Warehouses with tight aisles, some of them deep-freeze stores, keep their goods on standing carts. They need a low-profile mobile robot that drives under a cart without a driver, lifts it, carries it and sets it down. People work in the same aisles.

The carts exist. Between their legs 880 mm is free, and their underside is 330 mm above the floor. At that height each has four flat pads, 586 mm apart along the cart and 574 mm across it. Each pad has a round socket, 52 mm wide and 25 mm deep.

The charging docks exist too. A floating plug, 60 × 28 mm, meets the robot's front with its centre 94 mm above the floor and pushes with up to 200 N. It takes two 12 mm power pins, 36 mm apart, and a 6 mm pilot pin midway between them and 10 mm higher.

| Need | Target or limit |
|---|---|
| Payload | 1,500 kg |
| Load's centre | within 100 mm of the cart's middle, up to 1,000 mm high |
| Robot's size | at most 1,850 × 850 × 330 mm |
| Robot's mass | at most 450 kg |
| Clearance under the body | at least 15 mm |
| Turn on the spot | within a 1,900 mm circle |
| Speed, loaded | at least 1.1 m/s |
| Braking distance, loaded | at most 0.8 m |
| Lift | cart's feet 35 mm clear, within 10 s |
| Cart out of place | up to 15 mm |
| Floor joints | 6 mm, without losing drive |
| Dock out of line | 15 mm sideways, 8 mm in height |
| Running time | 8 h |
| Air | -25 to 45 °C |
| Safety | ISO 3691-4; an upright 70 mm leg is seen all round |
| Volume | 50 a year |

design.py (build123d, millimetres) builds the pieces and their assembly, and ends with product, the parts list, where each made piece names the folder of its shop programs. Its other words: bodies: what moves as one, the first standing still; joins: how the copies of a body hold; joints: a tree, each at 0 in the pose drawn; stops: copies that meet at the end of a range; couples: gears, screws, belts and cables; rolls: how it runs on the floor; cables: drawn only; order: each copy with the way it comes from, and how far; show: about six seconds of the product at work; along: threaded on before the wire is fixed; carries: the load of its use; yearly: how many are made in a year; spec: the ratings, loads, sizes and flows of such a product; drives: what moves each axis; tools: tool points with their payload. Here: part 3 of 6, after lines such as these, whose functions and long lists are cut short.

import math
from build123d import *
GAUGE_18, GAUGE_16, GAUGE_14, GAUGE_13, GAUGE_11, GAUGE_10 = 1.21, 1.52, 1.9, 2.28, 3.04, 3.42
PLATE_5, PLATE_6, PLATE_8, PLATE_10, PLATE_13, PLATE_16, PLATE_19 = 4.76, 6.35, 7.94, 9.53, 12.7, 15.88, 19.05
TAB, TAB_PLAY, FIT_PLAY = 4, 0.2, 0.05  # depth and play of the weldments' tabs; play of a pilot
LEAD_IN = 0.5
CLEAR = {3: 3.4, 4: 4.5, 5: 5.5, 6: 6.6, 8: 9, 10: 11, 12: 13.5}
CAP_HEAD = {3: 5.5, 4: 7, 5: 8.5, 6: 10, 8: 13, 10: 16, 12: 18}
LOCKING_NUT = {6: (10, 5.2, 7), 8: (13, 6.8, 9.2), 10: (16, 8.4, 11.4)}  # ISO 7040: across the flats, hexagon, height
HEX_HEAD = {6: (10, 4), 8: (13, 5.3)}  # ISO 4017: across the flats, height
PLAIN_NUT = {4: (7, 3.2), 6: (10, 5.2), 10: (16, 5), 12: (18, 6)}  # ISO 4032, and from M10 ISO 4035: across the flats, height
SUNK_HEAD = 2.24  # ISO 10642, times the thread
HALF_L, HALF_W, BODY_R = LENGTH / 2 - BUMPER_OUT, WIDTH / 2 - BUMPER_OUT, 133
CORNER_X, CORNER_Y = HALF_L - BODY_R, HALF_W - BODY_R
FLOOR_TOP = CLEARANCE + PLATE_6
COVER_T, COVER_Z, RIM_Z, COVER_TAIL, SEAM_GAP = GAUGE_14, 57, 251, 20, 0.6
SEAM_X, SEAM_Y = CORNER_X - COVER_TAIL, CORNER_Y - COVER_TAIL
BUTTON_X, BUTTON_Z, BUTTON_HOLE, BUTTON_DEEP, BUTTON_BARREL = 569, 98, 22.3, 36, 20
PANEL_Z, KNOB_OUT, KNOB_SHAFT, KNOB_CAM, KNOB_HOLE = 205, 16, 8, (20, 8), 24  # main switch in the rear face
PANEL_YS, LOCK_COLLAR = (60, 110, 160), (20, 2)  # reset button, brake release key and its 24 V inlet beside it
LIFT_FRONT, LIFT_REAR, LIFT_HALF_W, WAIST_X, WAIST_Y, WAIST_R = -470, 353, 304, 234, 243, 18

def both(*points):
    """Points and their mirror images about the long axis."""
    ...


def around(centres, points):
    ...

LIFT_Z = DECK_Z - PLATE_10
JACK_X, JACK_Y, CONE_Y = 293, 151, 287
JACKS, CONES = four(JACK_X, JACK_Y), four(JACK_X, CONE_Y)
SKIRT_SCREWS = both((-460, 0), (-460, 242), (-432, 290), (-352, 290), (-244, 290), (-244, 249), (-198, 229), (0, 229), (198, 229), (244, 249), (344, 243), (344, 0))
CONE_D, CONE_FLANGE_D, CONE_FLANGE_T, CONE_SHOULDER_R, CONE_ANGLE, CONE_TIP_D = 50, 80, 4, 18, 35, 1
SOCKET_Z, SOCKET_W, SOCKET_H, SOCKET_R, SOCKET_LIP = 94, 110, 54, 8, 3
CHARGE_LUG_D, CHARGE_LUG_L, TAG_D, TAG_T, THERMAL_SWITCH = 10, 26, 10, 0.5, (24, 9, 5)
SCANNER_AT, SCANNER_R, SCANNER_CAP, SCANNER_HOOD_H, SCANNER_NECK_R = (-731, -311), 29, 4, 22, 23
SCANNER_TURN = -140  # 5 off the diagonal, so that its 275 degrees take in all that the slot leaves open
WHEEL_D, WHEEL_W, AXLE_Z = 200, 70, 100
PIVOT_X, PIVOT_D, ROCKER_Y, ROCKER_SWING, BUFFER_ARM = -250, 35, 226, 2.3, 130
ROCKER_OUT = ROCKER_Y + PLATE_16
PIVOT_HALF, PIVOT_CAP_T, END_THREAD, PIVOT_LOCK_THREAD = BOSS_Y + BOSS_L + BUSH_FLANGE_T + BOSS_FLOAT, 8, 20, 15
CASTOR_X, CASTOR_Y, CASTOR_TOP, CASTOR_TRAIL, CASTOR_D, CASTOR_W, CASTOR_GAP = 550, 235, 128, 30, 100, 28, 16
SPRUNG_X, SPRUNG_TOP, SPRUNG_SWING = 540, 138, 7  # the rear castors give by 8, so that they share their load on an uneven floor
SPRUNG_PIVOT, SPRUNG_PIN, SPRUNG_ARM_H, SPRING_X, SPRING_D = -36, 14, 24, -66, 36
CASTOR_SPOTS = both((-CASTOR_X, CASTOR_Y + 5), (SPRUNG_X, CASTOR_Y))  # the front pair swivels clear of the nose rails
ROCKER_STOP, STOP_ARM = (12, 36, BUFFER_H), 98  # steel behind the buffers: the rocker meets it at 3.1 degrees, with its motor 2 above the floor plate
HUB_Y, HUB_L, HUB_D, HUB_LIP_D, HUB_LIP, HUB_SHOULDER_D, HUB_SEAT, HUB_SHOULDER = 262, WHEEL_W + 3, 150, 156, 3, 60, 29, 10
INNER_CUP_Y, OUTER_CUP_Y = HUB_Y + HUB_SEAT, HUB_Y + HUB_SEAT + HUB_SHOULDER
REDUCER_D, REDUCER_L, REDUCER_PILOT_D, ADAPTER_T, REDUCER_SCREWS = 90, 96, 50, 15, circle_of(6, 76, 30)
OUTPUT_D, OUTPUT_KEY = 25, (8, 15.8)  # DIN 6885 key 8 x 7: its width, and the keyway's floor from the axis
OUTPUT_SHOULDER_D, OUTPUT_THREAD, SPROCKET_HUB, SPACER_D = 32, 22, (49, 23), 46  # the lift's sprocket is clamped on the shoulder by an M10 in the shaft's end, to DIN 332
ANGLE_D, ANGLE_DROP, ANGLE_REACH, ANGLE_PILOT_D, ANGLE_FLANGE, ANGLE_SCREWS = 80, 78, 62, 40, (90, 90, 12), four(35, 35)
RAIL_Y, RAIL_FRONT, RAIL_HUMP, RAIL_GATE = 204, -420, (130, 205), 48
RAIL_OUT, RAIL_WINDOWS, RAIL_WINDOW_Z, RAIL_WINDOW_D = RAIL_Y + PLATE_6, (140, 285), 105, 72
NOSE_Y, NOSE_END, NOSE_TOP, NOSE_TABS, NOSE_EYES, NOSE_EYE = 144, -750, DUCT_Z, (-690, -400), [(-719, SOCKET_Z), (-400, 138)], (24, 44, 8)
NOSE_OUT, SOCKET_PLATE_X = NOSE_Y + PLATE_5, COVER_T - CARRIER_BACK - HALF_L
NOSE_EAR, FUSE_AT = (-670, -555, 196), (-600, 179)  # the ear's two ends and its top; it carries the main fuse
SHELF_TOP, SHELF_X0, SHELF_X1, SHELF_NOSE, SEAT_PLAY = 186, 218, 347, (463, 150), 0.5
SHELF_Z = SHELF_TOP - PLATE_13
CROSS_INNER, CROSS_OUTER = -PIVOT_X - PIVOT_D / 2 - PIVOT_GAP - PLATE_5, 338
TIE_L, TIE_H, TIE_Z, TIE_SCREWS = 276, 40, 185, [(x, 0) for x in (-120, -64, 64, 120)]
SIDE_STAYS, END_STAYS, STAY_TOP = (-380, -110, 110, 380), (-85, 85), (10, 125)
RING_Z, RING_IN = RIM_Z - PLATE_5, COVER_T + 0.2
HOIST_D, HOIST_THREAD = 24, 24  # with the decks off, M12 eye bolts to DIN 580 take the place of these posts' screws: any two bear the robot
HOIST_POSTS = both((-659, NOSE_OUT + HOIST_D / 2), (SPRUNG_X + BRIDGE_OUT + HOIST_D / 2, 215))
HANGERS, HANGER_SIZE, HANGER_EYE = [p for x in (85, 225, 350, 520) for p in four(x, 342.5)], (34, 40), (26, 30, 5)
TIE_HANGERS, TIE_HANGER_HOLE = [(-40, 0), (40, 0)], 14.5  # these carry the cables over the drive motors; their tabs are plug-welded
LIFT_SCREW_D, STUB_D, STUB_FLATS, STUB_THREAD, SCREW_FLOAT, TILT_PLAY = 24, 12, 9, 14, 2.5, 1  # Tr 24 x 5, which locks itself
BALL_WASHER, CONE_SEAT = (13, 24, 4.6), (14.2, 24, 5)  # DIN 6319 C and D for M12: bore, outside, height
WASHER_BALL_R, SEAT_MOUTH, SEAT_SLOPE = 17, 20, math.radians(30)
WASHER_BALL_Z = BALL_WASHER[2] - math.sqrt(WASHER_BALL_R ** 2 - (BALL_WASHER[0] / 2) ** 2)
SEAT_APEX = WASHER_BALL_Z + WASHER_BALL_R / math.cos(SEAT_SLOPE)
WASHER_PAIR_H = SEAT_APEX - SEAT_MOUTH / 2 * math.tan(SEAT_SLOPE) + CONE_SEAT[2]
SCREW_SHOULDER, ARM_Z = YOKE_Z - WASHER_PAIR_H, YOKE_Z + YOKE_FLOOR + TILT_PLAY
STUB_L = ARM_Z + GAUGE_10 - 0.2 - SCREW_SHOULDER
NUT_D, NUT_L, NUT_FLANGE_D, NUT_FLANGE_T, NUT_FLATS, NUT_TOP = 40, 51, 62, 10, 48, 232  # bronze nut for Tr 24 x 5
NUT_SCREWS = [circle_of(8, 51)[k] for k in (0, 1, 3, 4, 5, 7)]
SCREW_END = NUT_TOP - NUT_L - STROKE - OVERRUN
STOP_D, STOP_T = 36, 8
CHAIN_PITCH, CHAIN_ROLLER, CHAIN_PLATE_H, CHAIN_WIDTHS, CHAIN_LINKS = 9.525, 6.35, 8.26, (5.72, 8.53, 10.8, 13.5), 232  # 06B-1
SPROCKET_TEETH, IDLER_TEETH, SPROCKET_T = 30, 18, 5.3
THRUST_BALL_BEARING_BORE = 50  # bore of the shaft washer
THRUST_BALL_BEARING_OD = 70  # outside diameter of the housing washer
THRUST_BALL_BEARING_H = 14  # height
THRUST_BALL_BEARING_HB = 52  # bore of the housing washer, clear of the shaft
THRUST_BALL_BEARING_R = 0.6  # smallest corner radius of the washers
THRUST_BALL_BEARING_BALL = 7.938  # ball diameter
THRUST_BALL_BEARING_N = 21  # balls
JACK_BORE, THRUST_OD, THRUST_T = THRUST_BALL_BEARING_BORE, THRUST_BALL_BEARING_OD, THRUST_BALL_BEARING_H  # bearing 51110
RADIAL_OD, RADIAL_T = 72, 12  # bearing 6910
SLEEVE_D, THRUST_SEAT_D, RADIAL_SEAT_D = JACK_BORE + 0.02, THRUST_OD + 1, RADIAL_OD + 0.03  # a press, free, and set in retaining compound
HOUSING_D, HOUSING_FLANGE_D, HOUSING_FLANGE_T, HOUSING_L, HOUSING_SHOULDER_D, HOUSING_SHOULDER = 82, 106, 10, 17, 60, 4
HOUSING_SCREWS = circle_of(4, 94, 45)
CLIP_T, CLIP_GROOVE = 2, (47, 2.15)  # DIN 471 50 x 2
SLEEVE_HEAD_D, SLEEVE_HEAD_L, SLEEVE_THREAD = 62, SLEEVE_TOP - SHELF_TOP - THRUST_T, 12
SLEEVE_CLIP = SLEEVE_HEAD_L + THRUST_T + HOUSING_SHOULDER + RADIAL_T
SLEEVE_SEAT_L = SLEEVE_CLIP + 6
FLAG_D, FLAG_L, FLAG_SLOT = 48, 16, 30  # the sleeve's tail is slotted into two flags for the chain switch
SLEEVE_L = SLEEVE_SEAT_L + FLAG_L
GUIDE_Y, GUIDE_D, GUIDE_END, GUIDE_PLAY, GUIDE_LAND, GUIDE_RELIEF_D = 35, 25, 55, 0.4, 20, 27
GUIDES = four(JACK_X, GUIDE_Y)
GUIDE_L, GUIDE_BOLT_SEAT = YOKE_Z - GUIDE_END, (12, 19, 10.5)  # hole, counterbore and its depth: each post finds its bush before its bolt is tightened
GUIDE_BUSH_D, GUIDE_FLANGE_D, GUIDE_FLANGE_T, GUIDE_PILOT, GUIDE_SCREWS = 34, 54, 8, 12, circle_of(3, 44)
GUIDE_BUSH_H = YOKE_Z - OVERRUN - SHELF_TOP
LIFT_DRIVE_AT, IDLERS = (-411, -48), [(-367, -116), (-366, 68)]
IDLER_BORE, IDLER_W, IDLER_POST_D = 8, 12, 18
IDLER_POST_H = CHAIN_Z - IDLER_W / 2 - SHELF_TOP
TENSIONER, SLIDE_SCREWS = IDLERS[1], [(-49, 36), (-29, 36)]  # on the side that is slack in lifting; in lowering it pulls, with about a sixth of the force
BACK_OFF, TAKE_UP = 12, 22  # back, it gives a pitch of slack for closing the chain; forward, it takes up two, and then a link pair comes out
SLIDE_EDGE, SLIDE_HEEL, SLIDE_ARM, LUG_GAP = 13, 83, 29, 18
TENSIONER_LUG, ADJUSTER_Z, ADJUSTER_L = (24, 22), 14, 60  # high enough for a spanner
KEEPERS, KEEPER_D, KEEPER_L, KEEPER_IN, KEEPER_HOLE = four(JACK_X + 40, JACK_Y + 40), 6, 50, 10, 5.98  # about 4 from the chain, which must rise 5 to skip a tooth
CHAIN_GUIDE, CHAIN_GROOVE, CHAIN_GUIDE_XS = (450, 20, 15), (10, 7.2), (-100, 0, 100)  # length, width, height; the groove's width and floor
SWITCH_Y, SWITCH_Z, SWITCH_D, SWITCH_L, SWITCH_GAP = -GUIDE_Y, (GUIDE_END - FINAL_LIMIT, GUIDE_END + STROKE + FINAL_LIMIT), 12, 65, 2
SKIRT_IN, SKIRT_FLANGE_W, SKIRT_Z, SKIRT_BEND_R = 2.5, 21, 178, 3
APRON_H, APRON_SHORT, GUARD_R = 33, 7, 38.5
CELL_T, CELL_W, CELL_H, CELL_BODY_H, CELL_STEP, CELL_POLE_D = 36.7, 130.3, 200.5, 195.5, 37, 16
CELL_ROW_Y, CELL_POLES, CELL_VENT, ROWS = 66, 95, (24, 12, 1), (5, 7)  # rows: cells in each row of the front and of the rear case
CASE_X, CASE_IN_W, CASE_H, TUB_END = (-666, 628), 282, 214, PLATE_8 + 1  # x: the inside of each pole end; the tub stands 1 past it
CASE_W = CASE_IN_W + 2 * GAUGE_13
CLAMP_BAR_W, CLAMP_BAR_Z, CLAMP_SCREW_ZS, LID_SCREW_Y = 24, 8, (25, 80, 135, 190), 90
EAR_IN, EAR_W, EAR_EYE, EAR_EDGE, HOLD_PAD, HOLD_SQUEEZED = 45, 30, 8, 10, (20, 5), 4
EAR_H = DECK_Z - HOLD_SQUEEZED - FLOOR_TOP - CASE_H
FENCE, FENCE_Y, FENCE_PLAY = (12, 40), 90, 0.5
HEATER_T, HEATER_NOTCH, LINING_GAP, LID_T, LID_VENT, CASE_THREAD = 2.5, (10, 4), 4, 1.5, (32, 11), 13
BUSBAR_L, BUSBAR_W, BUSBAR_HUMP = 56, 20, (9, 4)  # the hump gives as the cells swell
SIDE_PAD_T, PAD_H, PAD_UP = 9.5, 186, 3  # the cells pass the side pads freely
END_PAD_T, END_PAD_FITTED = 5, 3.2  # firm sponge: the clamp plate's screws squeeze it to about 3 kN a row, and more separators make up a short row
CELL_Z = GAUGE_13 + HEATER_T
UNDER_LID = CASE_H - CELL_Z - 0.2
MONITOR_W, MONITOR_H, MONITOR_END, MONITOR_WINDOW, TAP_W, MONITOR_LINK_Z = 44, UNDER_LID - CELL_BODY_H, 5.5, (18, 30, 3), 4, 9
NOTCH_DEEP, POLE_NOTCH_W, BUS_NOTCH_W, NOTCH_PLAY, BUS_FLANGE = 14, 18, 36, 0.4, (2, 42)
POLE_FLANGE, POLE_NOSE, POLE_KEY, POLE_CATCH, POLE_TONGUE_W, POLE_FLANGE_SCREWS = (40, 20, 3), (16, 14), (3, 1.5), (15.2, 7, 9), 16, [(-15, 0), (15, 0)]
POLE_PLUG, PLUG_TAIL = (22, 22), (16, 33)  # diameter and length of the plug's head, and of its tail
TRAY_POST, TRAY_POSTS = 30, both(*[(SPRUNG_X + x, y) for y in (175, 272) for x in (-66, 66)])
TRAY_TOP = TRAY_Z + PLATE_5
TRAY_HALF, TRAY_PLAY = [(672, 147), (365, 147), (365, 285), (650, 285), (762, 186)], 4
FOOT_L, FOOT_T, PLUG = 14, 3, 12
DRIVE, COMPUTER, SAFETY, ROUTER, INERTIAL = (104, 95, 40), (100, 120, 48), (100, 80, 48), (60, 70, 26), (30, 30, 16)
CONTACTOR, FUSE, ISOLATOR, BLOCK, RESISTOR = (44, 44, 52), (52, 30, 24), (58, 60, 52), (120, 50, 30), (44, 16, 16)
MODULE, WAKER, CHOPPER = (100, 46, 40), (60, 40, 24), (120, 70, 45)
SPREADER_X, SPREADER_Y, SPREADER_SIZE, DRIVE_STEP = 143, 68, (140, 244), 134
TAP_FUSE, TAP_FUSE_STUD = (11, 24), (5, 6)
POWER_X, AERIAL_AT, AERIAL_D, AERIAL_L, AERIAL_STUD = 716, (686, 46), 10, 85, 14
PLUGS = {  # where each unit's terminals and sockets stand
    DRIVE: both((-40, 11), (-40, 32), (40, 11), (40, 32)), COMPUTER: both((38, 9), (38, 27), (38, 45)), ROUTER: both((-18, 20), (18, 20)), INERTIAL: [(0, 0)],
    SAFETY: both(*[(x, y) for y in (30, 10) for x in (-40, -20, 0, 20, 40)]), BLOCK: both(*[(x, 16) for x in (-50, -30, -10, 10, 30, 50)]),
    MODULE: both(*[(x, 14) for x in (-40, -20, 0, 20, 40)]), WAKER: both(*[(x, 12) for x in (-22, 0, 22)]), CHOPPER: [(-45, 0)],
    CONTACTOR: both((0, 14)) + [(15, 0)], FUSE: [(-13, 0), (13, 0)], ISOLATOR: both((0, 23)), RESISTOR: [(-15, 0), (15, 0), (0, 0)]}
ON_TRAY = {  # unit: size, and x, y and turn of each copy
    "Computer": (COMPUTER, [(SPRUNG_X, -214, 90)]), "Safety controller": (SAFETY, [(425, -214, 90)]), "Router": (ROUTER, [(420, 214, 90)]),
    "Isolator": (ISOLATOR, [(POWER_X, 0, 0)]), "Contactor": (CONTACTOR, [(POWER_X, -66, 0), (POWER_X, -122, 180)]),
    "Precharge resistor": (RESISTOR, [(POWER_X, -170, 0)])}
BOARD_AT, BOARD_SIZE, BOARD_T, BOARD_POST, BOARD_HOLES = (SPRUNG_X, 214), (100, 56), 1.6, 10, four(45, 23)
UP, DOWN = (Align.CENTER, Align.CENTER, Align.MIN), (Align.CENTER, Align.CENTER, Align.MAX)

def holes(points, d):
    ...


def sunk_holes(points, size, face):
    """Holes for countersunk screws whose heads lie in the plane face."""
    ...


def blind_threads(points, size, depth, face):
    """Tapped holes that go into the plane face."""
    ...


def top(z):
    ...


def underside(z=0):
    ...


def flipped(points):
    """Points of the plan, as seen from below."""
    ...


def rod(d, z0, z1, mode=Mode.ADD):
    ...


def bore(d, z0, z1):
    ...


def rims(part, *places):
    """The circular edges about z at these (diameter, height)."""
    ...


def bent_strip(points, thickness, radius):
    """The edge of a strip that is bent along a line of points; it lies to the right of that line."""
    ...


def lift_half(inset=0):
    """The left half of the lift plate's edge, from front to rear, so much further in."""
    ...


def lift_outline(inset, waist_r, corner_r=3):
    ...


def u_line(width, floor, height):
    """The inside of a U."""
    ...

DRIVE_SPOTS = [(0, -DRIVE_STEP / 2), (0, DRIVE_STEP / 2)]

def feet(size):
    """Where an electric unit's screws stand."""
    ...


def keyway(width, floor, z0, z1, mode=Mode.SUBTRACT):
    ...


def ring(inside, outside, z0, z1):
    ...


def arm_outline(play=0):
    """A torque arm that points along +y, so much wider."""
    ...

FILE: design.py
def stub_flats(play=0):
    with BuildSketch(mode=Mode.PRIVATE) as flats:
        Circle((STUB_D + play) / 2)
        Rectangle(STUB_FLATS + play, 2 * STUB_D, mode=Mode.INTERSECT)
    return flats.sketch


def make_torque_arm():  # keeps a screw from turning, and lets it tilt and shift
    with BuildPart() as arm:
        with BuildSketch():
            add(arm_outline())
            add(stub_flats(TAB_PLAY), mode=Mode.SUBTRACT)
        extrude(amount=GAUGE_10)
    return arm.part


def make_ball_washer():
    with BuildPart() as washer:
        add(ring(*BALL_WASHER[:2], 0, BALL_WASHER[2]))
        with Locations((0, 0, WASHER_BALL_Z)):
            Sphere(WASHER_BALL_R, mode=Mode.INTERSECT)
    return washer.part


def make_cone_seat():  # as it lies on the ball washer
    with BuildPart() as seat:
        add(ring(*CONE_SEAT[:2], WASHER_PAIR_H - CONE_SEAT[2], WASHER_PAIR_H))
        Cone(SEAT_APEX / math.tan(SEAT_SLOPE), 0, SEAT_APEX, align=UP, mode=Mode.SUBTRACT)
    return seat.part


def make_lift_screw():  # its shoulder on z = 0
    with BuildPart() as screw:
        rod(LIFT_SCREW_D, SCREW_END - SCREW_SHOULDER, 0)
        rod(STUB_D, 0, ARM_Z - SCREW_SHOULDER)
        extrude(stub_flats(), amount=STUB_L)
        chamfer(screw.faces().sort_by(Axis.Z)[-1].edges(), LEAD_IN)
        blind_threads([(0, 0)], 6, STUB_THREAD, top(STUB_L))
        blind_threads([(0, 0)], 8, END_THREAD, underside(SCREW_END - SCREW_SHOULDER))
    return screw.part


def make_lift_nut():  # its flange seats on z = 0
    with BuildPart() as nut:
        with BuildSketch():
            Circle(NUT_FLANGE_D / 2)
            Rectangle(NUT_FLANGE_D, NUT_FLATS, mode=Mode.INTERSECT)
        extrude(amount=NUT_FLANGE_T)
        rod(NUT_D, NUT_FLANGE_T - NUT_L, 0)
        Hole(LIFT_SCREW_D / 2)
        holes(NUT_SCREWS, CLEAR[6])
    return nut.part


def make_stop_washer():
    with BuildPart() as washer:
        rod(STOP_D, 0, STOP_T)
        chamfer(rims(washer, (STOP_D, STOP_T)), 1)
        sunk_holes([(0, 0)], 8, top(STOP_T))
    return washer.part


def make_nut_sleeve():  # its top on z = 0
    groove_d, groove_w = CLIP_GROOVE
    with BuildPart() as sleeve:
        rod(SLEEVE_HEAD_D, -SLEEVE_HEAD_L, 0)
        rod(SLEEVE_D, -SLEEVE_SEAT_L, 0)
        rod(FLAG_D, -SLEEVE_L, 0)
        add(ring(groove_d, SLEEVE_HEAD_D, -SLEEVE_CLIP - groove_w, -SLEEVE_CLIP), mode=Mode.SUBTRACT)
        Hole(NUT_D / 2)
        chamfer(rims(sleeve, (SLEEVE_D, -SLEEVE_SEAT_L), (FLAG_D, -SLEEVE_L), (NUT_D, 0)), LEAD_IN)
        with Locations((0, 0, -SLEEVE_L)):
            Box(FLAG_SLOT, FLAG_D, FLAG_L, align=UP, mode=Mode.SUBTRACT)
        blind_threads(NUT_SCREWS, 6, SLEEVE_THREAD, top(0))
    return sleeve.part

def make_jack_housing():  # its flange seats on z = 0
    with BuildPart() as housing:
        rod(HOUSING_FLANGE_D, 0, HOUSING_FLANGE_T)
        rod(HOUSING_D - SEAT_PLAY, -HOUSING_L, 0)
        bore(THRUST_SEAT_D, 0, HOUSING_FLANGE_T)
        bore(RADIAL_SEAT_D, -HOUSING_L, -HOUSING_SHOULDER)
        Hole(HOUSING_SHOULDER_D / 2)
        chamfer(rims(housing, (THRUST_SEAT_D, HOUSING_FLANGE_T), (RADIAL_SEAT_D, -HOUSING_L), (HOUSING_D - SEAT_PLAY, -HOUSING_L), (HOUSING_FLANGE_D, HOUSING_FLANGE_T)), LEAD_IN)
        holes(HOUSING_SCREWS, CLEAR[6])
    return housing.part


def thrust_ball_bearing_helper(bore, outside):
    with BuildPart() as washer:
        Cylinder(outside / 2, (THRUST_BALL_BEARING_H - 0.55 * THRUST_BALL_BEARING_BALL) / 2, align=(Align.CENTER, Align.CENTER, Align.MIN))
        Cylinder(bore / 2, THRUST_BALL_BEARING_H, mode=Mode.SUBTRACT)
        fillet(washer.edges().filter_by(GeomType.CIRCLE).group_by(Axis.Z)[0], THRUST_BALL_BEARING_R)
        with Locations((0, 0, THRUST_BALL_BEARING_H / 2 + 0.02 * THRUST_BALL_BEARING_BALL - 0.02)):
            Torus((THRUST_BALL_BEARING_BORE + THRUST_BALL_BEARING_OD) / 4, 0.52 * THRUST_BALL_BEARING_BALL, mode=Mode.SUBTRACT)  # the groove that the balls run in
    return washer.part


def make_thrust_ball_bearing_housing_washer():
    return thrust_ball_bearing_helper(THRUST_BALL_BEARING_HB, THRUST_BALL_BEARING_OD)


def make_thrust_ball_bearing_balls():
    with BuildPart() as balls:
        Cylinder((THRUST_BALL_BEARING_BORE + THRUST_BALL_BEARING_OD) / 4 + 0.58 * THRUST_BALL_BEARING_BALL, 0.35 * THRUST_BALL_BEARING_BALL)  # the cage
        Cylinder((THRUST_BALL_BEARING_BORE + THRUST_BALL_BEARING_OD) / 4 - 0.58 * THRUST_BALL_BEARING_BALL, THRUST_BALL_BEARING_H, mode=Mode.SUBTRACT)
        with PolarLocations((THRUST_BALL_BEARING_BORE + THRUST_BALL_BEARING_OD) / 4, THRUST_BALL_BEARING_N):
            Sphere(THRUST_BALL_BEARING_BALL / 2)
    return Pos(0, 0, THRUST_BALL_BEARING_H / 2) * balls.part


def make_thrust_ball_bearing_shaft_washer():
    return Location((0, 0, THRUST_BALL_BEARING_H), (180, 0, 0)) * thrust_ball_bearing_helper(THRUST_BALL_BEARING_BORE, THRUST_BALL_BEARING_OD - 0.2)


def make_radial_outer():
    return ring(RADIAL_OD - 7, RADIAL_OD, 0, RADIAL_T)


def make_radial_inner():  # with its balls and cage
    with BuildPart() as inner:
        add(ring(JACK_BORE, JACK_BORE + 7, 0, RADIAL_T))
        add(ring(JACK_BORE + 7, RADIAL_OD - 7.04, 3, RADIAL_T - 3))
    return inner.part


def make_circlip():
    with BuildPart() as clip:
        add(ring(CLIP_GROOVE[0], 57, 0, CLIP_T))
        keyway(5, 30, 0, CLIP_T)
    return clip.part


def make_guide_post():
    with BuildPart() as post:
        rod(GUIDE_D, -GUIDE_L, 0)
        chamfer(post.edges().filter_by(GeomType.CIRCLE), 1)
        blind_threads([(0, 0)], 10, END_THREAD, top(0))
    return post.part


def make_guide_bush():  # its short land lets the post lean by a degree; its top is the lift's lower stop
    with BuildPart() as bush:
        rod(GUIDE_BUSH_D - SEAT_PLAY, -GUIDE_PILOT, GUIDE_BUSH_H)
        rod(GUIDE_FLANGE_D, 0, GUIDE_FLANGE_T)
        Hole((GUIDE_D + GUIDE_PLAY) / 2)
        bore(GUIDE_RELIEF_D, -GUIDE_PILOT, GUIDE_BUSH_H - GUIDE_LAND)
        chamfer(rims(bush, (GUIDE_BUSH_D - SEAT_PLAY, -GUIDE_PILOT), (GUIDE_D + GUIDE_PLAY, GUIDE_BUSH_H)), LEAD_IN)
        holes(GUIDE_SCREWS, CLEAR[5])
    return bush.part


def pitch_radius(teeth):
    return CHAIN_PITCH / 2 / math.sin(math.pi / teeth)


CHAIN_WHEELS = [(JACKS[2], SPROCKET_TEETH), (JACKS[3], SPROCKET_TEETH), (JACKS[1], SPROCKET_TEETH), (IDLERS[1], -IDLER_TEETH),
                (LIFT_DRIVE_AT, SPROCKET_TEETH), (IDLERS[0], -IDLER_TEETH), (JACKS[0], SPROCKET_TEETH)]  # anticlockwise; minus: outside the loop


def lay_chain():
    """The chain's pins, and for each wheel the angle at which a roller lies on it."""
    wheels = [(Vector(*centre), pitch_radius(teeth), teeth) for centre, teeth in CHAIN_WHEELS]
    outward = []
    for (a, ra, _), (b, rb, _) in zip(wheels, wheels[1:] + wheels[:1]):
        outward.append(math.degrees(math.atan2((b - a).Y, (b - a).X) - math.acos((ra - rb) / (b - a).length)))
    pins, phases, next_pin = [], {}, 0
    for k, (centre, radius, teeth) in enumerate(wheels):
        wrap = (outward[k] - outward[k - 1]) % math.copysign(360, teeth) * teeth / 360  # in pitches
        phases[CHAIN_WHEELS[k][0]] = outward[k - 1] + next_pin * 360 / teeth + (180 if teeth < 0 else 0)
        while next_pin < wrap:
            pins.append(centre + Vector(radius, 0).rotate(Axis.Z, outward[k - 1] + next_pin * 360 / teeth))
            next_pin += 1
        way, (to, to_radius, _) = Vector(1, 0).rotate(Axis.Z, outward[k]), wheels[(k + 1) % len(wheels)]
        start, run = centre + way * radius, to + way * to_radius - centre - way * radius
        next_pin -= wrap
        while next_pin < run.length / CHAIN_PITCH:
            pins.append(start + run.normalized() * next_pin * CHAIN_PITCH)
            next_pin += 1
        next_pin -= run.length / CHAIN_PITCH
    return pins[:CHAIN_LINKS], phases


CHAIN_PINS, SPROCKET_PHASE = lay_chain()


def make_chain():
    inside, inner_link, outer_link, pin_l = CHAIN_WIDTHS
    ends = [(-CHAIN_PITCH / 2, 0), (CHAIN_PITCH / 2, 0)]
    links = []
    for between, over, pin_d, pin_length in ((inside, inner_link, CHAIN_ROLLER, inside), (inner_link + 0.1, outer_link, 3.28, pin_l)):
        with BuildPart() as link:
            with BuildSketch(top(-over / 2), top(between / 2)):
                SlotCenterToCenter(CHAIN_PITCH, CHAIN_PLATE_H)
            extrude(amount=(over - between) / 2)
            with Locations(*ends):
                Cylinder(pin_d / 2, pin_length)
            if not links:
                holes(ends, 3.4)
        links.append(link.part.solid())
    places = [Location((p + q) / 2, (0, 0, math.degrees(math.atan2(q.Y - p.Y, q.X - p.X)))) for p, q in zip(CHAIN_PINS, CHAIN_PINS[1:] + CHAIN_PINS[:1])]
    return Part(Compound([links[k % 2].moved(place) for k, place in enumerate(places)]).wrapped)


def sprocket_teeth(teeth, phase=0):
    radius, seat = pitch_radius(teeth), CHAIN_ROLLER / 2 + 0.06
    with BuildSketch(mode=Mode.PRIVATE) as gap:
        with BuildLine():
            root = CenterArc((radius, 0), seat, 125, 110)
            Polyline(root @ 1, (radius + 3, -seat - 2.4), (radius + 3, seat + 2.4), root @ 0)
        make_face()
    with BuildSketch(mode=Mode.PRIVATE) as wheel:
        Circle(radius + 2)
        with PolarLocations(0, teeth, phase):
            add(gap.sketch, mode=Mode.SUBTRACT)
    return wheel.sketch


def make_nut_sprocket():
    with BuildPart() as sprocket:
        extrude(sprocket_teeth(SPROCKET_TEETH), amount=SPROCKET_T / 2, both=True)
        Hole(NUT_D / 2)
        holes(NUT_SCREWS, CLEAR[6])
    return sprocket.part


def make_drive_sprocket():
    with BuildPart() as sprocket:
        extrude(sprocket_teeth(SPROCKET_TEETH, SPROCKET_PHASE[LIFT_DRIVE_AT]), amount=SPROCKET_T / 2, both=True)
        rod(SPROCKET_HUB[0], -SPROCKET_HUB[1], 0)
        Hole(OUTPUT_D / 2)
        keyway(*OUTPUT_KEY, -SPROCKET_HUB[1], SPROCKET_T)
        with Locations(Pos(0, 0, -14) * Rot(0, -90, 0)):
            Cylinder(3, 25, align=UP, mode=Mode.SUBTRACT)  # set screw
    return sprocket.part


def make_idler():
    with BuildPart() as idler:
        extrude(sprocket_teeth(IDLER_TEETH), amount=SPROCKET_T / 2, both=True)
        Cylinder(20, IDLER_W - 1)  # the bearing's outer ring
        Hole(12.02)
    return idler.part


def make_idler_race():
    return ring(IDLER_BORE + 0.2, 24, -IDLER_W / 2, IDLER_W / 2)


def idler_post(height):
    with BuildPart() as post:
        rod(IDLER_POST_D, 0, height)
        chamfer(post.edges().filter_by(GeomType.CIRCLE), LEAD_IN)
        Hole(CLEAR[8] / 2)
    return post.part


def make_idler_post():
    return idler_post(IDLER_POST_H)


def make_tensioner_post():
    return idler_post(IDLER_POST_H - PLATE_10)


def make_tensioner_slide():  # about its idler; the adjuster pushes its post along +x, and two screws clamp it
    edge, (first, y), (last, _) = SLIDE_EDGE, *SLIDE_SCREWS
    with BuildPart() as slide:
        with BuildSketch():
            Polygon((-edge, -edge), (edge, -edge), (edge, edge), (-3, y + SLIDE_ARM / 2), (-SLIDE_HEEL, y + SLIDE_ARM / 2), (-SLIDE_HEEL, y - SLIDE_ARM / 2), (-edge, y - SLIDE_ARM / 2), align=None)
            SlotCenterPoint(((first - TAKE_UP + last + BACK_OFF) / 2, y), (last + BACK_OFF, y), CLEAR[8], mode=Mode.SUBTRACT)
        extrude(amount=PLATE_10)
        holes([(0, 0)], 8)
    return slide.part


def make_tensioner_lug():
    with BuildPart() as lug:
        Box(*TENSIONER_LUG, PLATE_8, align=(Align.CENTER, Align.MIN, Align.MIN))
        holes([(0, ADJUSTER_Z)], 6)
    return lug.part


def make_chain_keeper():
    with BuildPart() as pin:
        rod(KEEPER_D, 0, KEEPER_L)
        chamfer(pin.edges().filter_by(GeomType.CIRCLE), 0.6)
    return pin.part


CHAIN_Y, GROOVE_SUNK = JACK_Y + pitch_radius(SPROCKET_TEETH), CHAIN_GROOVE[1] - 0.2
CHAIN_GUIDE_SCREWS = [(x, RAIL_Y - PLATE_8 / 2 - CHAIN_Y) for x in CHAIN_GUIDE_XS]


def make_chain_guide():  # a long run of the chain lies in its groove
    with BuildPart() as guide:
        Box(*CHAIN_GUIDE, align=UP)
        with Locations((0, 0, CHAIN_GROOVE[1])):
            Box(CHAIN_GUIDE[0], CHAIN_GROOVE[0], CHAIN_GUIDE[2], align=UP, mode=Mode.SUBTRACT)
        sunk_holes(CHAIN_GUIDE_SCREWS, 4, top(GROOVE_SUNK))
    return guide.part


def make_lift_switch():
    with BuildPart() as switch:
        rod(SWITCH_D, 0, SWITCH_L)
    return switch.part


SKIRT_TOP = LIFT_Z - PLATE_6
SKIRT_LINE = [(LIFT_FRONT + SKIRT_IN + GAUGE_18, -SEAM_GAP / 2), *lift_half(SKIRT_IN + GAUGE_18), (LIFT_REAR - SKIRT_IN - GAUGE_18, -SEAM_GAP / 2)]


def make_skirt_flange():
    with BuildPart() as flange:
        with BuildSketch():
            add(lift_outline(1, SKIRT_BEND_R))
            with Locations(*CONES):
                Circle(CONE_FLANGE_D / 2 - 1)
            add(lift_outline(SKIRT_FLANGE_W, 8), mode=Mode.SUBTRACT)
        extrude(amount=PLATE_6)
        holes(SKIRT_SCREWS, 5)
    return flange.part


APRONS = {k: SKIRT_LINE[k + 1][0] - SKIRT_LINE[k][0] - 2 * APRON_SHORT for k in (1, 5)}  # straight of the skirt: length of its apron


def make_left_skirt():
    """Shuts the gap under the raised plate. Beside the rim, where no deck meets it, its aprons stay inside the top frame."""
    with BuildPart() as wall:
        extrude(bent_strip(SKIRT_LINE, GAUGE_18, SKIRT_BEND_R), amount=SKIRT_TOP - SKIRT_Z, dir=(0, 0, 1))
        for k, length in APRONS.items():
            with Locations(Vector(*SKIRT_LINE[k]) + Vector(APRON_SHORT, 0)):
                Box(length, GAUGE_18, APRON_H, align=(Align.MIN, Align.MAX, Align.MAX))
    return wall.part


def make_right_skirt():
    with BuildPart() as wall:
        add(make_left_skirt())
        mirror(about=Plane.XY, mode=Mode.REPLACE)
    return wall.part


GUARD_Z = SKIRT_Z - APRON_H
GUARD_ANGLE = 2 * math.degrees(math.acos((LIFT_HALF_W - SKIRT_IN - CONE_Y) / (GUARD_R - GAUGE_18)))


def make_ear_guard():  # carries the skirt round a cone's ear, so that no finger gets under it
    with BuildPart() as guard:
        with BuildSketch(Plane.XZ):
            with Locations((GUARD_R, 0)):
                Rectangle(GAUGE_18, SKIRT_TOP - GUARD_Z, align=(Align.MAX, Align.MIN))
        revolve(axis=Axis.Z, revolution_arc=GUARD_ANGLE)
    return guard.part


# Battery. A case's x = 0 is the inside of its pole end, and its rows run to -x
INNER_POLE, OUTER_POLE = CELL_ROW_Y - CELL_POLES / 2, CELL_ROW_Y + CELL_POLES / 2
POLES, POLE_Z = both((0, CELL_POLES / 2)), CELL_Z + CELL_H
TERMINAL_Z, CLAMP_Y = POLE_Z + GAUGE_16 / 2, (CASE_IN_W - PLATE_8) / 2
TUB_LINE, TUB_BEND_R = u_line(CASE_IN_W, GAUGE_13, CASE_H), 3


def cell_xs(row):
    return [CELL_T / 2 - (k + 1) * CELL_STEP for k in range(row)]


def cell_spots(row):
    return both(*[(x, CELL_ROW_Y) for x in cell_xs(row)])


def case_length(row):
    """From the pole end to the clamp plate."""
    return row * CELL_STEP + END_PAD_FITTED


def ear_xs(row):
    return [-EAR_IN, EAR_IN - row * CELL_STEP]


def ears(row):
    return both(*[(x, (CASE_IN_W + GAUGE_13) / 2) for x in ear_xs(row)])


def lid_screws(row):
    return both((PLATE_8 / 2, LID_SCREW_Y), (CLAMP_BAR_W / 2 - case_length(row), CLAMP_Y))


FIRST_CELL_X, LINK_X = cell_xs(1)[0], -2 * CELL_STEP


def battery_tub(row):
    """Open at one end for the cells. A hoist takes it by its ears, and the deck holds it down by them."""
    with BuildPart() as tub:
        extrude(Plane.YZ.offset(TUB_END) * bent_strip(TUB_LINE, GAUGE_13, TUB_BEND_R), amount=TUB_END + case_length(row), dir=(-1, 0, 0))
        with BuildSketch(Plane.XZ.offset(CASE_IN_W / 2), Plane.XZ.offset(-CASE_W / 2)):
            with Locations(*[(x, CASE_H) for x in ear_xs(row)]):
                RectangleRounded(EAR_W, 2 * EAR_H, 4)
                with Locations((0, EAR_H - EAR_EDGE)):
                    Circle(EAR_EYE / 2, mode=Mode.SUBTRACT)
        extrude(amount=GAUGE_13)
    return tub.part


def make_short_battery_tub():
    return battery_tub(ROWS[0])


def make_battery_tub():
    return battery_tub(ROWS[1])


END_EDGE = Plane((0, CASE_H, PLATE_8 / 2), x_dir=(1, 0, 0), z_dir=(0, 1, 0))
END_THREADS, TERMINAL_THREADS = [(-LID_SCREW_Y, 0), (LID_SCREW_Y, 0)], around([(-OUTER_POLE, TERMINAL_Z), (OUTER_POLE, TERMINAL_Z)], POLE_FLANGE_SCREWS)
BAR_EDGE = Plane((0, 0, PLATE_8 / 2), x_dir=(0, 1, 0), z_dir=(-1, 0, 0))
BAR_THREADS, BAR_LID_THREAD = [(z, 0) for z in CLAMP_SCREW_ZS], [(CLAMP_BAR_W / 2, 0)]
CLAMP_SCREWS = [(side * CLAMP_Y, z) for side in (-1, 1) for z in CLAMP_SCREW_ZS]


def make_pole_end():
    with BuildPart() as end:
        with BuildSketch() as outline:
            with Locations((0, GAUGE_13)):
                Rectangle(CASE_IN_W, CASE_H - GAUGE_13, align=(Align.CENTER, Align.MIN))
            chamfer(outline.vertices().group_by(Axis.Y)[0], 3)
            with Locations((-OUTER_POLE, CASE_H), (OUTER_POLE, CASE_H)):
                Rectangle(POLE_NOTCH_W, 2 * NOTCH_DEEP, mode=Mode.SUBTRACT)
            with Locations((-CELL_ROW_Y, CASE_H)):
                Rectangle(BUS_NOTCH_W, 2 * NOTCH_DEEP, mode=Mode.SUBTRACT)
            with Locations((0, GAUGE_13)):
                RectangleRounded(HEATER_NOTCH[0], 2 * HEATER_NOTCH[1], 2, mode=Mode.SUBTRACT)
        extrude(amount=PLATE_8)
        blind_threads(END_THREADS, 4, CASE_THREAD, END_EDGE)
        holes(TERMINAL_THREADS, 4)
    return end.part


def make_clamp_bar():  # one stands inside each wall, at the tub's open end
    with BuildPart() as bar:
        with Locations((0, CLAMP_BAR_Z)):
            Box(CLAMP_BAR_W, CASE_H - CLAMP_BAR_Z, PLATE_8, align=Align.MIN)
        blind_threads(BAR_THREADS, 4, CASE_THREAD, BAR_EDGE)
        blind_threads(BAR_LID_THREAD, 4, CASE_THREAD, END_EDGE)
    return bar.part


def make_clamp_plate():  # goes on after the cells: its screws draw it up to the bars, and squeeze the end pad
    with BuildPart() as plate:
        Box(CASE_W, CASE_H, PLATE_6, align=(Align.CENTER, Align.MIN, Align.MIN))
        sunk_holes(CLAMP_SCREWS, 4, top(PLATE_6))
    return plate.part


def battery_lid(row):
    with BuildPart() as lid:
        with BuildSketch():
            with Locations((PLATE_8, 0)):
                RectangleRounded(PLATE_8 + case_length(row) + PLATE_6, CASE_W, 3, align=(Align.MAX, Align.CENTER))
            with Locations(*ears(row)):
                Rectangle(EAR_W + 1, GAUGE_13 + 1, mode=Mode.SUBTRACT)
            with Locations(*cell_spots(row)):  # a gas way over each cell's vent, too narrow for a finger
                SlotOverall(*LID_VENT, rotation=90, mode=Mode.SUBTRACT)
        extrude(amount=LID_T)
        holes(lid_screws(row), CLEAR[4])
    return lid.part


def make_short_battery_lid():
    return battery_lid(ROWS[0])


def make_battery_lid():
    return battery_lid(ROWS[1])


def lining(length, height, thickness):
    with BuildPart() as sheet:
        Box(length, height, thickness, align=(Align.CENTER, Align.MIN, Align.MIN))
    return sheet.part


def side_pad_length(row):
    return case_length(row) - CLAMP_BAR_W - 2 * LINING_GAP


def make_short_side_pad():
    return lining(side_pad_length(ROWS[0]), PAD_H, SIDE_PAD_T)


def make_side_pad():
    return lining(side_pad_length(ROWS[1]), PAD_H, SIDE_PAD_T)


def make_end_pad():
    return lining(2 * CELL_ROW_Y + CELL_W, PAD_H, END_PAD_T)


def cell_divider(row):
    """Between the two rows, up to the lid."""
    with BuildPart() as divider:
        Box(case_length(row) - END_PAD_T, UNDER_LID, LID_T, align=(Align.MAX, Align.MIN, Align.MIN))
        with Locations((cell_xs(row)[-1], UNDER_LID), (LINK_X, UNDER_LID)):  # ways for the busbar that joins the rows, and for the monitors' link
            Box(BUSBAR_W + 2, 2 * (UNDER_LID - CELL_H), 2 * LID_T, mode=Mode.SUBTRACT)
    return divider.part


def make_short_cell_divider():
    return cell_divider(ROWS[0])


def make_cell_divider():
    return cell_divider(ROWS[1])


def make_cell_separator():
    with BuildPart() as sheet:
        Box(CELL_STEP - CELL_T, CELL_W, CELL_BODY_H, align=UP)
    return sheet.part


def make_hold_pad():
    with BuildPart() as pad:
        rod(HOLD_PAD[0], -HOLD_PAD[1], 0)
    return pad.part


def make_heater_mat(row):
    with BuildPart() as mat:
        with Locations((-LINING_GAP, 0)):
            Box(row * CELL_STEP - 2 * LINING_GAP, 2 * CELL_ROW_Y + CELL_W, HEATER_T, align=(Align.MAX, Align.CENTER, Align.MIN))
    return mat.part


def cell_can():
    Box(CELL_T, CELL_W, CELL_BODY_H, align=UP)
    with Locations(*POLES):
        rod(CELL_POLE_D, CELL_BODY_H, CELL_H)
    blind_threads(POLES, 5, 8, top(CELL_H))


def make_cell():
    with BuildPart() as cell:
        cell_can()
        with BuildSketch(top(CELL_BODY_H)):  # burst vent
            SlotOverall(*CELL_VENT[:2], rotation=90)
        extrude(amount=-CELL_VENT[2], mode=Mode.SUBTRACT)
    return cell.part


BUS_FACE = PLATE_8 + BUS_FLANGE[0]


def bus_block():
    """A socket for signal and heater leads that lies in the pole end's notch; its row's monitor plugs straight into it."""
    with Locations((-MONITOR_END - FIRST_CELL_X, 0, CELL_BODY_H)):
        Box(MONITOR_END + BUS_FACE, BUS_NOTCH_W - NOTCH_PLAY, MONITOR_H, align=(Align.MIN, Align.CENTER, Align.MIN))


def make_battery_manager():  # it takes a cell's place, and has its poles
    with BuildPart() as manager:
        cell_can()
        bus_block()
    return manager.part


def make_bus_socket():  # its flanges hold it in the notch, under the lid
    with BuildPart() as socket:
        bus_block()
        with Locations(*[(x - FIRST_CELL_X, 0, CELL_BODY_H) for x in (-BUS_FLANGE[0] / 2, BUS_FACE - BUS_FLANGE[0] / 2)]):
            Box(BUS_FLANGE[0] - NOTCH_PLAY, BUS_FLANGE[1], MONITOR_H, align=UP)
    return socket.part


def make_cell_monitor(row):  # a frame on a row, open over each vent; each fused tap ends in a tag under a pole's screw
    cells, tap_z = [(x, 0) for x in cell_xs(row)], CELL_H - CELL_BODY_H + GAUGE_16
    with BuildPart() as monitor:
        with BuildSketch(top(tap_z)):
            with Locations(*cells):
                Rectangle(TAP_W, CELL_POLES)
                with Locations(*POLES):
                    Circle(TAG_D / 2)
        extrude(amount=TAG_T)
        with Locations((-MONITOR_END, 0)):
            Box(row * CELL_STEP - 2 * MONITOR_END, MONITOR_W, MONITOR_H, align=(Align.MAX, Align.CENTER, Align.MIN))
        with BuildSketch():
            with Locations(*cells):
                RectangleRounded(*MONITOR_WINDOW)
        extrude(amount=MONITOR_H, mode=Mode.SUBTRACT)
        holes(around(cells, POLES), CLEAR[5])
    return monitor.part


BUSBAR_LINE = [(BUSBAR_L / 2, 0), (BUSBAR_HUMP[0], 0), (0, BUSBAR_HUMP[1]), (-BUSBAR_HUMP[0], 0), (-BUSBAR_L / 2, 0)]


def make_busbar():
    with BuildPart() as bar:
        extrude(Plane.XZ * bent_strip(BUSBAR_LINE, GAUGE_16, GAUGE_16), amount=BUSBAR_W / 2, both=True)
        holes([(-CELL_STEP / 2, 0), (CELL_STEP / 2, 0)], CLEAR[5])
    return bar.part


def pole_nose(key_turn, play=0):
    """The shrouded nose of a pole's socket, with its key and the groove for the plug's catch, so much larger."""
    (d, length), (groove_d, groove_start, groove_end), face = POLE_NOSE, POLE_CATCH, POLE_FLANGE[2]
    with BuildPart(mode=Mode.PRIVATE) as nose:
        rod(d + play, face, groove_start + play)
        rod(groove_d + play, face, groove_end)
        rod(d + play, groove_end - play, face + length + play)
        with Locations(Pos(0, 0, face) * Rot(0, 0, key_turn)):
            Box(d / 2 + POLE_KEY[1] + play, POLE_KEY[0] + play, groove_start - face, align=(Align.MIN, Align.CENTER, Align.MIN))
    return nose.part


def make_pole_socket(key_turn):  # z = 0 lies on the pole end's outside; its tongue lies on a row's first pole
    pole = FIRST_CELL_X - PLATE_8
    with BuildPart() as socket:
        with BuildSketch():
            RectangleRounded(*POLE_FLANGE[:2], 3)
        extrude(amount=POLE_FLANGE[2])
        holes(POLE_FLANGE_SCREWS, CLEAR[4])
        add(pole_nose(key_turn))
        with Locations((0, CELL_Z + CELL_BODY_H - TERMINAL_Z)):
            Box(POLE_NOTCH_W - NOTCH_PLAY, MONITOR_H, PLATE_8 + 4, align=(Align.CENTER, Align.MIN, Align.MAX))
        Box(POLE_TONGUE_W, GAUGE_16, POLE_TONGUE_W / 2 - pole, align=DOWN)
        with Locations(Pos(0, 0, pole) * Rot(90, 0, 0)):
            Hole(CLEAR[5] / 2, GAUGE_16)
    return socket.part


PLUG_TAIL_OUT = POLE_FLANGE[2] + POLE_PLUG[1] / 2


def make_pole_plug(key_turn):  # its tail points down
    with BuildPart() as plug_body:
        rod(POLE_PLUG[0], POLE_FLANGE[2], POLE_FLANGE[2] + POLE_PLUG[1])
        with Locations(Pos(0, 0, PLUG_TAIL_OUT) * Rot(90, 0, 0)):
            rod(PLUG_TAIL[0], 0, PLUG_TAIL[1])
        add(pole_nose(key_turn, 2 * FIT_PLAY), mode=Mode.SUBTRACT)
    return plug_body.part


# Electrics
TRAY_UNITS = {name: [Pos(x, y, TRAY_TOP) * Rot(0, 0, turn) for x, y, turn in spots] for name, (_, spots) in ON_TRAY.items()}
TRAY_THREADS = [tuple((place * Pos(*p)).position)[:2] for name, (size, _) in ON_TRAY.items() for place in TRAY_UNITS[name] for p in feet(size)]


def make_tray():
    with BuildPart() as tray:
        with BuildSketch() as outline:
            Polygon(*flipped(TRAY_HALF), *TRAY_HALF[::-1], align=None)
            fillet(outline.vertices(), 5)
        extrude(amount=PLATE_5)
        holes(TRAY_POSTS + [AERIAL_AT], CLEAR[6])
        holes(HOIST_POSTS[2:], HOIST_D + TRAY_PLAY)
        holes(TRAY_THREADS, 4)
        holes(around([BOARD_AT], BOARD_HOLES), 3)
    return tray.part


def make_heat_spreader():
    with BuildPart() as plate:
        with BuildSketch():
            RectangleRounded(*SPREADER_SIZE, 6)
        extrude(amount=GAUGE_11)
        holes(around(DRIVE_SPOTS, feet(DRIVE)), CLEAR[4])
    return plate.part


def make_light_board():
    with BuildPart() as board:
        Box(*BOARD_SIZE, BOARD_T, align=UP)
        holes(BOARD_HOLES, 3.2)
    return board.part


def footed(size, ribs=0):
    """An electric unit on two screwed feet, with its sockets on top."""
    length, width, height = size
    with BuildPart() as unit:
        Box(length + 2 * FOOT_L, width, FOOT_T, align=UP)
        holes(feet(size), CLEAR[4])
        Box(*size, align=UP)
        if ribs:
            with Locations((0, -width / 2, height), (0, width / 2, height)):
                with GridLocations(length / (ribs + 1), 0, ribs, 1):
                    Box(4, 16, 2 * (height - 8), mode=Mode.SUBTRACT)
        with Locations(*[(x, y, height) for x, y in PLUGS[size]]):
            Box(PLUG, PLUG, PLUG, align=UP)
    return unit.part


def make_servo_drive():
    return footed(DRIVE, ribs=10)


FUSE_SEATS = [(*PLUGS[DRIVE][k], DRIVE[2] + PLUG) for k in (4, 5)]


def make_converter():  # each 24 V output has a thread for its fuse
    with BuildPart() as converter:
        add(footed(DRIVE, ribs=6))
        with Locations(*FUSE_SEATS):
            bore(TAP_FUSE_STUD[0], -TAP_FUSE_STUD[1] - 2, 0)
    return converter.part


def make_computer():
    return footed(COMPUTER, ribs=10)


def make_safety_controller():
    return footed(SAFETY)


def make_router():
    return footed(ROUTER)


def make_aerial():
    with BuildPart() as aerial:
        rod(AERIAL_D, 0, AERIAL_L)
        fillet(rims(aerial, (AERIAL_D, AERIAL_L)), 3)
        rod(6, -AERIAL_STUD, 0)
    return aerial.part


def make_inertial_sensor():
    return footed(INERTIAL)


TAP_SEATS = [(-PLUG / 2, y, CONTACTOR[2] + PLUG / 2) for _, y in PLUGS[CONTACTOR][:2]]


def make_contactor():  # each main terminal has a thread for a tap
    with BuildPart() as contactor:
        add(footed(CONTACTOR))
        with Locations(*[Pos(*seat) * Rot(0, -90, 0) for seat in TAP_SEATS]):
            bore(TAP_FUSE_STUD[0], -TAP_FUSE_STUD[1] - 2, 0)
    return contactor.part


def make_tap_fuse():  # it is screwed into the terminal, so that no length of a thin lead is unfused
    with BuildPart() as fuse:
        rod(TAP_FUSE[0], 0, TAP_FUSE[1])
        fillet(rims(fuse, TAP_FUSE), 2)
        rod(TAP_FUSE_STUD[0], -TAP_FUSE_STUD[1], 0)
    return fuse.part


def make_fuse():
    return footed(FUSE)


def make_isolator():
    with BuildPart() as isolator:
        add(footed(ISOLATOR))
        with Locations((0, 0, PANEL_Z - TRAY_TOP)):
            Cylinder(KNOB_SHAFT / 2 + FIT_PLAY, ISOLATOR[0], rotation=(0, 90, 0), align=UP, mode=Mode.SUBTRACT)
            Cylinder(KNOB_CAM[0] / 2 + FIT_PLAY, KNOB_CAM[1] + 2 * FIT_PLAY, rotation=(0, 90, 0), mode=Mode.SUBTRACT)
    return isolator.part


def make_isolator_knob():  # z = 0 lies on the cover's outside
    with BuildPart() as knob:
        rod(KNOB_SHAFT, POWER_X - HALF_L, 0)
        rod(KNOB_CAM[0], POWER_X - HALF_L - KNOB_CAM[1] / 2, POWER_X - HALF_L + KNOB_CAM[1] / 2)
        rod(22, -8, 4)
        with BuildSketch():
            SlotOverall(22, 7, rotation=90)
        extrude(amount=KNOB_OUT)
    return knob.part


def make_distribution_block():
    return footed(BLOCK)


def make_precharge_resistor():
    return footed(RESISTOR)


def make_safety_module():
    return footed(MODULE)


def make_wake_converter():
    return footed(WAKER)


def make_brake_chopper():
    return footed(CHOPPER, ribs=10)


# Standard parts
def make_screw(standard, size, length):
    if standard == "ISO4017":
        return make_hexagon_bolt(size, length)
    with BuildPart() as screw:
        rod(size, -length, 0)
        crown = {"ISO4762": size, "ISO7380": 0.55 * size}.get(standard, 0)
        if standard == "ISO4762":
            rod(CAP_HEAD[size], 0, crown)
        elif standard == "ISO7380":
            with BuildSketch(Plane.XZ):
                with BuildLine():
                    dome = RadiusArc((0.95 * size, 0.08 * size), (0.4 * size, crown), -size)
                    Polyline(dome @ 1, (0, crown), (0, 0), (0.95 * size, 0), dome @ 0)
                make_face()
            revolve(axis=Axis.Z)
        elif standard == "ISO10642":
            Cone(size / 2, SUNK_HEAD * size / 2, (SUNK_HEAD - 1) * size / 2, align=DOWN)
        with BuildSketch(top(crown)):
            RegularPolygon(size * (0.39 if standard == "ISO4762" else 0.3), 6, major_radius=False)
        extrude(amount=-0.4 * size, mode=Mode.SUBTRACT)
    return screw.part

def make_hexagon_bolt(size, length):
    with BuildPart() as bolt:
        with BuildSketch():
            RegularPolygon(HEX_HEAD[size][0] / 2, 6, major_radius=False)
        extrude(amount=HEX_HEAD[size][1])
        rod(size, -length, 0)
    return bolt.part


def make_locking_nut(size):
    flats, hexagon, height = LOCKING_NUT[size]
    with BuildPart() as nut:
        with BuildSketch():
            RegularPolygon(flats / 2, 6, major_radius=False)
        extrude(amount=hexagon)
        rod(flats - 1, hexagon, height)
        Hole(size / 2)
    return nut.part


def make_plain_nut(size):
    flats, height = PLAIN_NUT[size]
    with BuildPart() as nut:
        with BuildSketch():
            RegularPolygon(flats / 2, 6, major_radius=False)
        extrude(amount=height)
        Hole(size / 2)
    return nut.part


def make_washer(inside, outside, thickness):
    return ring(inside, outside, 0, thickness)


def make_standoff(size, flats, height, stud):
    with BuildPart() as standoff:
        with BuildSketch():
            RegularPolygon(flats / 2, 6, major_radius=False)
        extrude(amount=height)
        rod(size, -stud, 0)
        bore(size, height - min(2.5 * size, height - 3), height)
    return standoff.part


def make_insert():
    return ring(3, 4, -6, 0)


# Places
LEFTWARD, RIGHTWARD, FORWARD, REARWARD = [Rot(0, 0, turn) * Rot(90, 0, 0) for turn in (0, 180, -90, 90)]  # z points that way, y up
OVERTURNED = Rot(180, 0, 0)


def at(points, z=0, turn=Location()):
    return [Pos(x, y, z) * turn for x, y in points]


def on(places, others):
    """Each of the others, on each of the places."""
    return [place * other for place in places for other in others]


def opposite(*places):
    """Places, and the same half a turn round the middle."""
    return on([Location(), Rot(0, 0, 180)], places)


SIDES, ENDS = opposite(Pos(0, COVER_T - HALF_W, 0) * LEFTWARD), opposite(Pos(COVER_T - HALF_L, 0, 0) * FORWARD)
SCANNER_CORNERS, PLAIN_CORNERS = opposite(Pos(-CORNER_X, -CORNER_Y) * Rot(0, 0, 180)), opposite(Pos(-CORNER_X, CORNER_Y) * Rot(0, 0, 90))
SIDE_RIMS, END_RIMS = opposite(Pos(0, -HALF_W, RIM_Z) * Rot(0, 0, 180)), opposite(Pos(-HALF_L, 0, RIM_Z) * Rot(0, 0, 90))
CORNER_RIMS = on(SCANNER_CORNERS + PLAIN_CORNERS, [Pos(0, 0, RIM_Z)])
SEAMS = on(SIDES, at([(-SEAM_X, 0), (SEAM_X, 0)])) + on(ENDS, at([(-SEAM_Y, 0), (SEAM_Y, 0)]))
BUTTONS = on(SIDES, at([(-BUTTON_X, BUTTON_Z), (BUTTON_X, BUTTON_Z)], COVER_T))
KNOB, RESET_BUTTON, RELEASE, INLET = on([ENDS[1]], at([(y, PANEL_Z) for y in (0, *PANEL_YS)], COVER_T))
SCANNERS = opposite(Pos(*SCANNER_AT) * Rot(0, 0, SCANNER_TURN))
STAYS = [cover * Pos(x - PLATE_5 / 2, 0, COVER_T - RING_IN) * Rot(0, 90, 0) for covers, xs in ((SIDES, SIDE_STAYS), (ENDS, END_STAYS)) for cover in covers for x in xs]
SOCKET = ENDS[0] * Pos(0, SOCKET_Z)


def across(y, thickness, x=0, z=0):
    """An upright plate on the left and on the right, y from the middle."""
    return [Pos(x, -y, z) * LEFTWARD, Pos(x, y + thickness, z) * LEFTWARD]


def outward(y, x=0, z=AXLE_Z):
    """On the left and on the right, with z pointing out."""
    return [Pos(x, -y, z) * LEFTWARD, Pos(x, y, z) * RIGHTWARD]


def lifted(places, z, turn=Location()):
    return on(places, [Pos(0, 0, z) * turn])


ROCKERS = across(ROCKER_Y, PLATE_16, PIVOT_X, AXLE_Z)
CASTORS = at(CASTOR_SPOTS)  # front left, front right, rear left, rear right
CASTOR_HEADS = CASTORS[:2] + lifted(CASTORS[2:], SPRUNG_TOP - CASTOR_TOP)
CASTOR_AXLES = on(CASTORS, [Pos(CASTOR_TRAIL, 0, CASTOR_D / 2) * LEFTWARD])
SPRUNG_ARMS = on(CASTORS[2:], [Pos(SPRUNG_PIVOT, 0, CASTOR_D / 2) * LEFTWARD])
BRIDGES = [CASTORS[2] * Rot(0, 0, 180), CASTORS[3]]
SPINDLES, HUBS, REDUCERS, CAPS = outward(ROCKER_OUT), outward(HUB_Y), outward(ROCKER_Y), outward(HUB_Y + HUB_L)
TAPERS = [p for pair in zip(lifted(outward(INNER_CUP_Y), 0, OVERTURNED), outward(OUTER_CUP_Y)) for p in pair]
ANGLE_GEAR = Pos(*LIFT_DRIVE_AT, SHELF_Z)
MOTORS = outward(ROCKER_Y - REDUCER_L) + [ANGLE_GEAR * Pos(0, ANGLE_REACH, -ANGLE_DROP) * LEFTWARD]
CROSS_MEMBERS = opposite(Pos(CROSS_INNER, 0) * REARWARD, Pos(CROSS_OUTER, 0) * REARWARD)
HOOK_WAYS = {-1: FORWARD, 1: REARWARD}  # those under the top frame open outward, and those on the ties upward
CABLE_HANGERS = lifted([Pos(x, y, RING_Z) * HOOK_WAYS[math.copysign(1, y)] for x, y in HANGERS]
                       + [Pos(x, side * (RAIL_Y - PLATE_8), TIE_Z) * HOOK_WAYS[-side] * Rot(0, 0, 90) for side in (-1, 1) for x, _ in TIE_HANGERS], -GAUGE_10 / 2)
NOSE_LINERS = [place for x, z in NOSE_EYES for place in lifted(outward(NOSE_OUT, x, z), 0, OVERTURNED)]
STOP_PLACES = at(both(*[(PIVOT_X + side * STOP_ARM, RAIL_OUT + ROCKER_STOP[1] / 2) for side in (-1, 1)]), FLOOR_TOP)
ADJUSTER = Pos(TENSIONER[0] - IDLER_POST_D / 2, TENSIONER[1], SHELF_TOP + ADJUSTER_Z) * FORWARD  # its tip
CHAIN_GUIDES = opposite(Pos(0, CHAIN_Y, TIE_Z + TIE_H / 2))
TIES = across(RAIL_Y - PLATE_8, PLATE_8, z=TIE_Z)
NUTS = [Pos(x, y) * Rot(0, 0, SPROCKET_PHASE[x, y]) for x, y in JACKS]
GUIDE_BUSHES = [Pos(x, y, SHELF_TOP) * Rot(0, 0, 180 * (x < 0)) for x, y in GUIDES]
SWITCH_FACE, CHAIN_SWITCH_FACE = [JACK_X - d / 2 - SWITCH_GAP for d in (GUIDE_D, FLAG_D)]
SWITCH_NUTS = ((CROSS_INNER, FORWARD), (CROSS_INNER + PLATE_5, REARWARD))
CASES = [Pos(CASE_X[0], 0, FLOOR_TOP) * Rot(0, 0, 180), Pos(CASE_X[1], 0, FLOOR_TOP)]


def in_cases(places):
    """Places that depend on the length of a row, in the front case and then in the rear one."""
    return [case * place for case, row in zip(CASES, ROWS) for place in places(row)]


def busbar_places(row):
    xs = cell_xs(row)
    return at(both(*[(x - CELL_STEP / 2, OUTER_POLE if k % 2 else INNER_POLE) for k, x in enumerate(xs[:-1])]), POLE_Z) + [Pos(xs[-1], 0, POLE_Z) * Rot(0, 0, 90)]


POLE_ENDS, CLAMP_PLATES = on(CASES, [REARWARD]), in_cases(lambda row: [Pos(-case_length(row), 0) * FORWARD])
CLAMP_BARS = in_cases(lambda row: across(CASE_IN_W / 2 - PLATE_8, PLATE_8, -case_length(row)))
SIDE_PADS = in_cases(lambda row: outward(CASE_IN_W / 2 - SIDE_PAD_T, -LINING_GAP - side_pad_length(row) / 2, CELL_Z + PAD_UP))
FENCE_OFF = FENCE_PLAY + FENCE[0] / 2
FENCES = in_cases(lambda row: at(both((TUB_END + FENCE_OFF, FENCE_Y), (-case_length(row) - PLATE_6 - FENCE_OFF, FENCE_Y))))  # nose rails and bridges are the cases' sides
MONITORS = on(CASES, at(both((0, CELL_ROW_Y)), CELL_Z + CELL_BODY_H))
MAIN_FUSE = Pos(FUSE_AT[0], NOSE_OUT, FUSE_AT[1]) * RIGHTWARD
CELLS = in_cases(lambda row: at(cell_spots(row), CELL_Z))
BUS_SOCKET, MANAGER = CELLS[0], CELLS.pop(2 * ROWS[0])
SEPARATORS = in_cases(lambda row: at([(x + CELL_STEP / 2, y) for x, y in cell_spots(row)], CELL_Z))
FRONT_PLUS, FRONT_MINUS, REAR_MINUS, REAR_PLUS = TERMINALS = on(POLE_ENDS, at([(-OUTER_POLE, TERMINAL_Z), (OUTER_POLE, TERMINAL_Z)], PLATE_8))
PLUS_KEY, MINUS_KEY = 90, 0
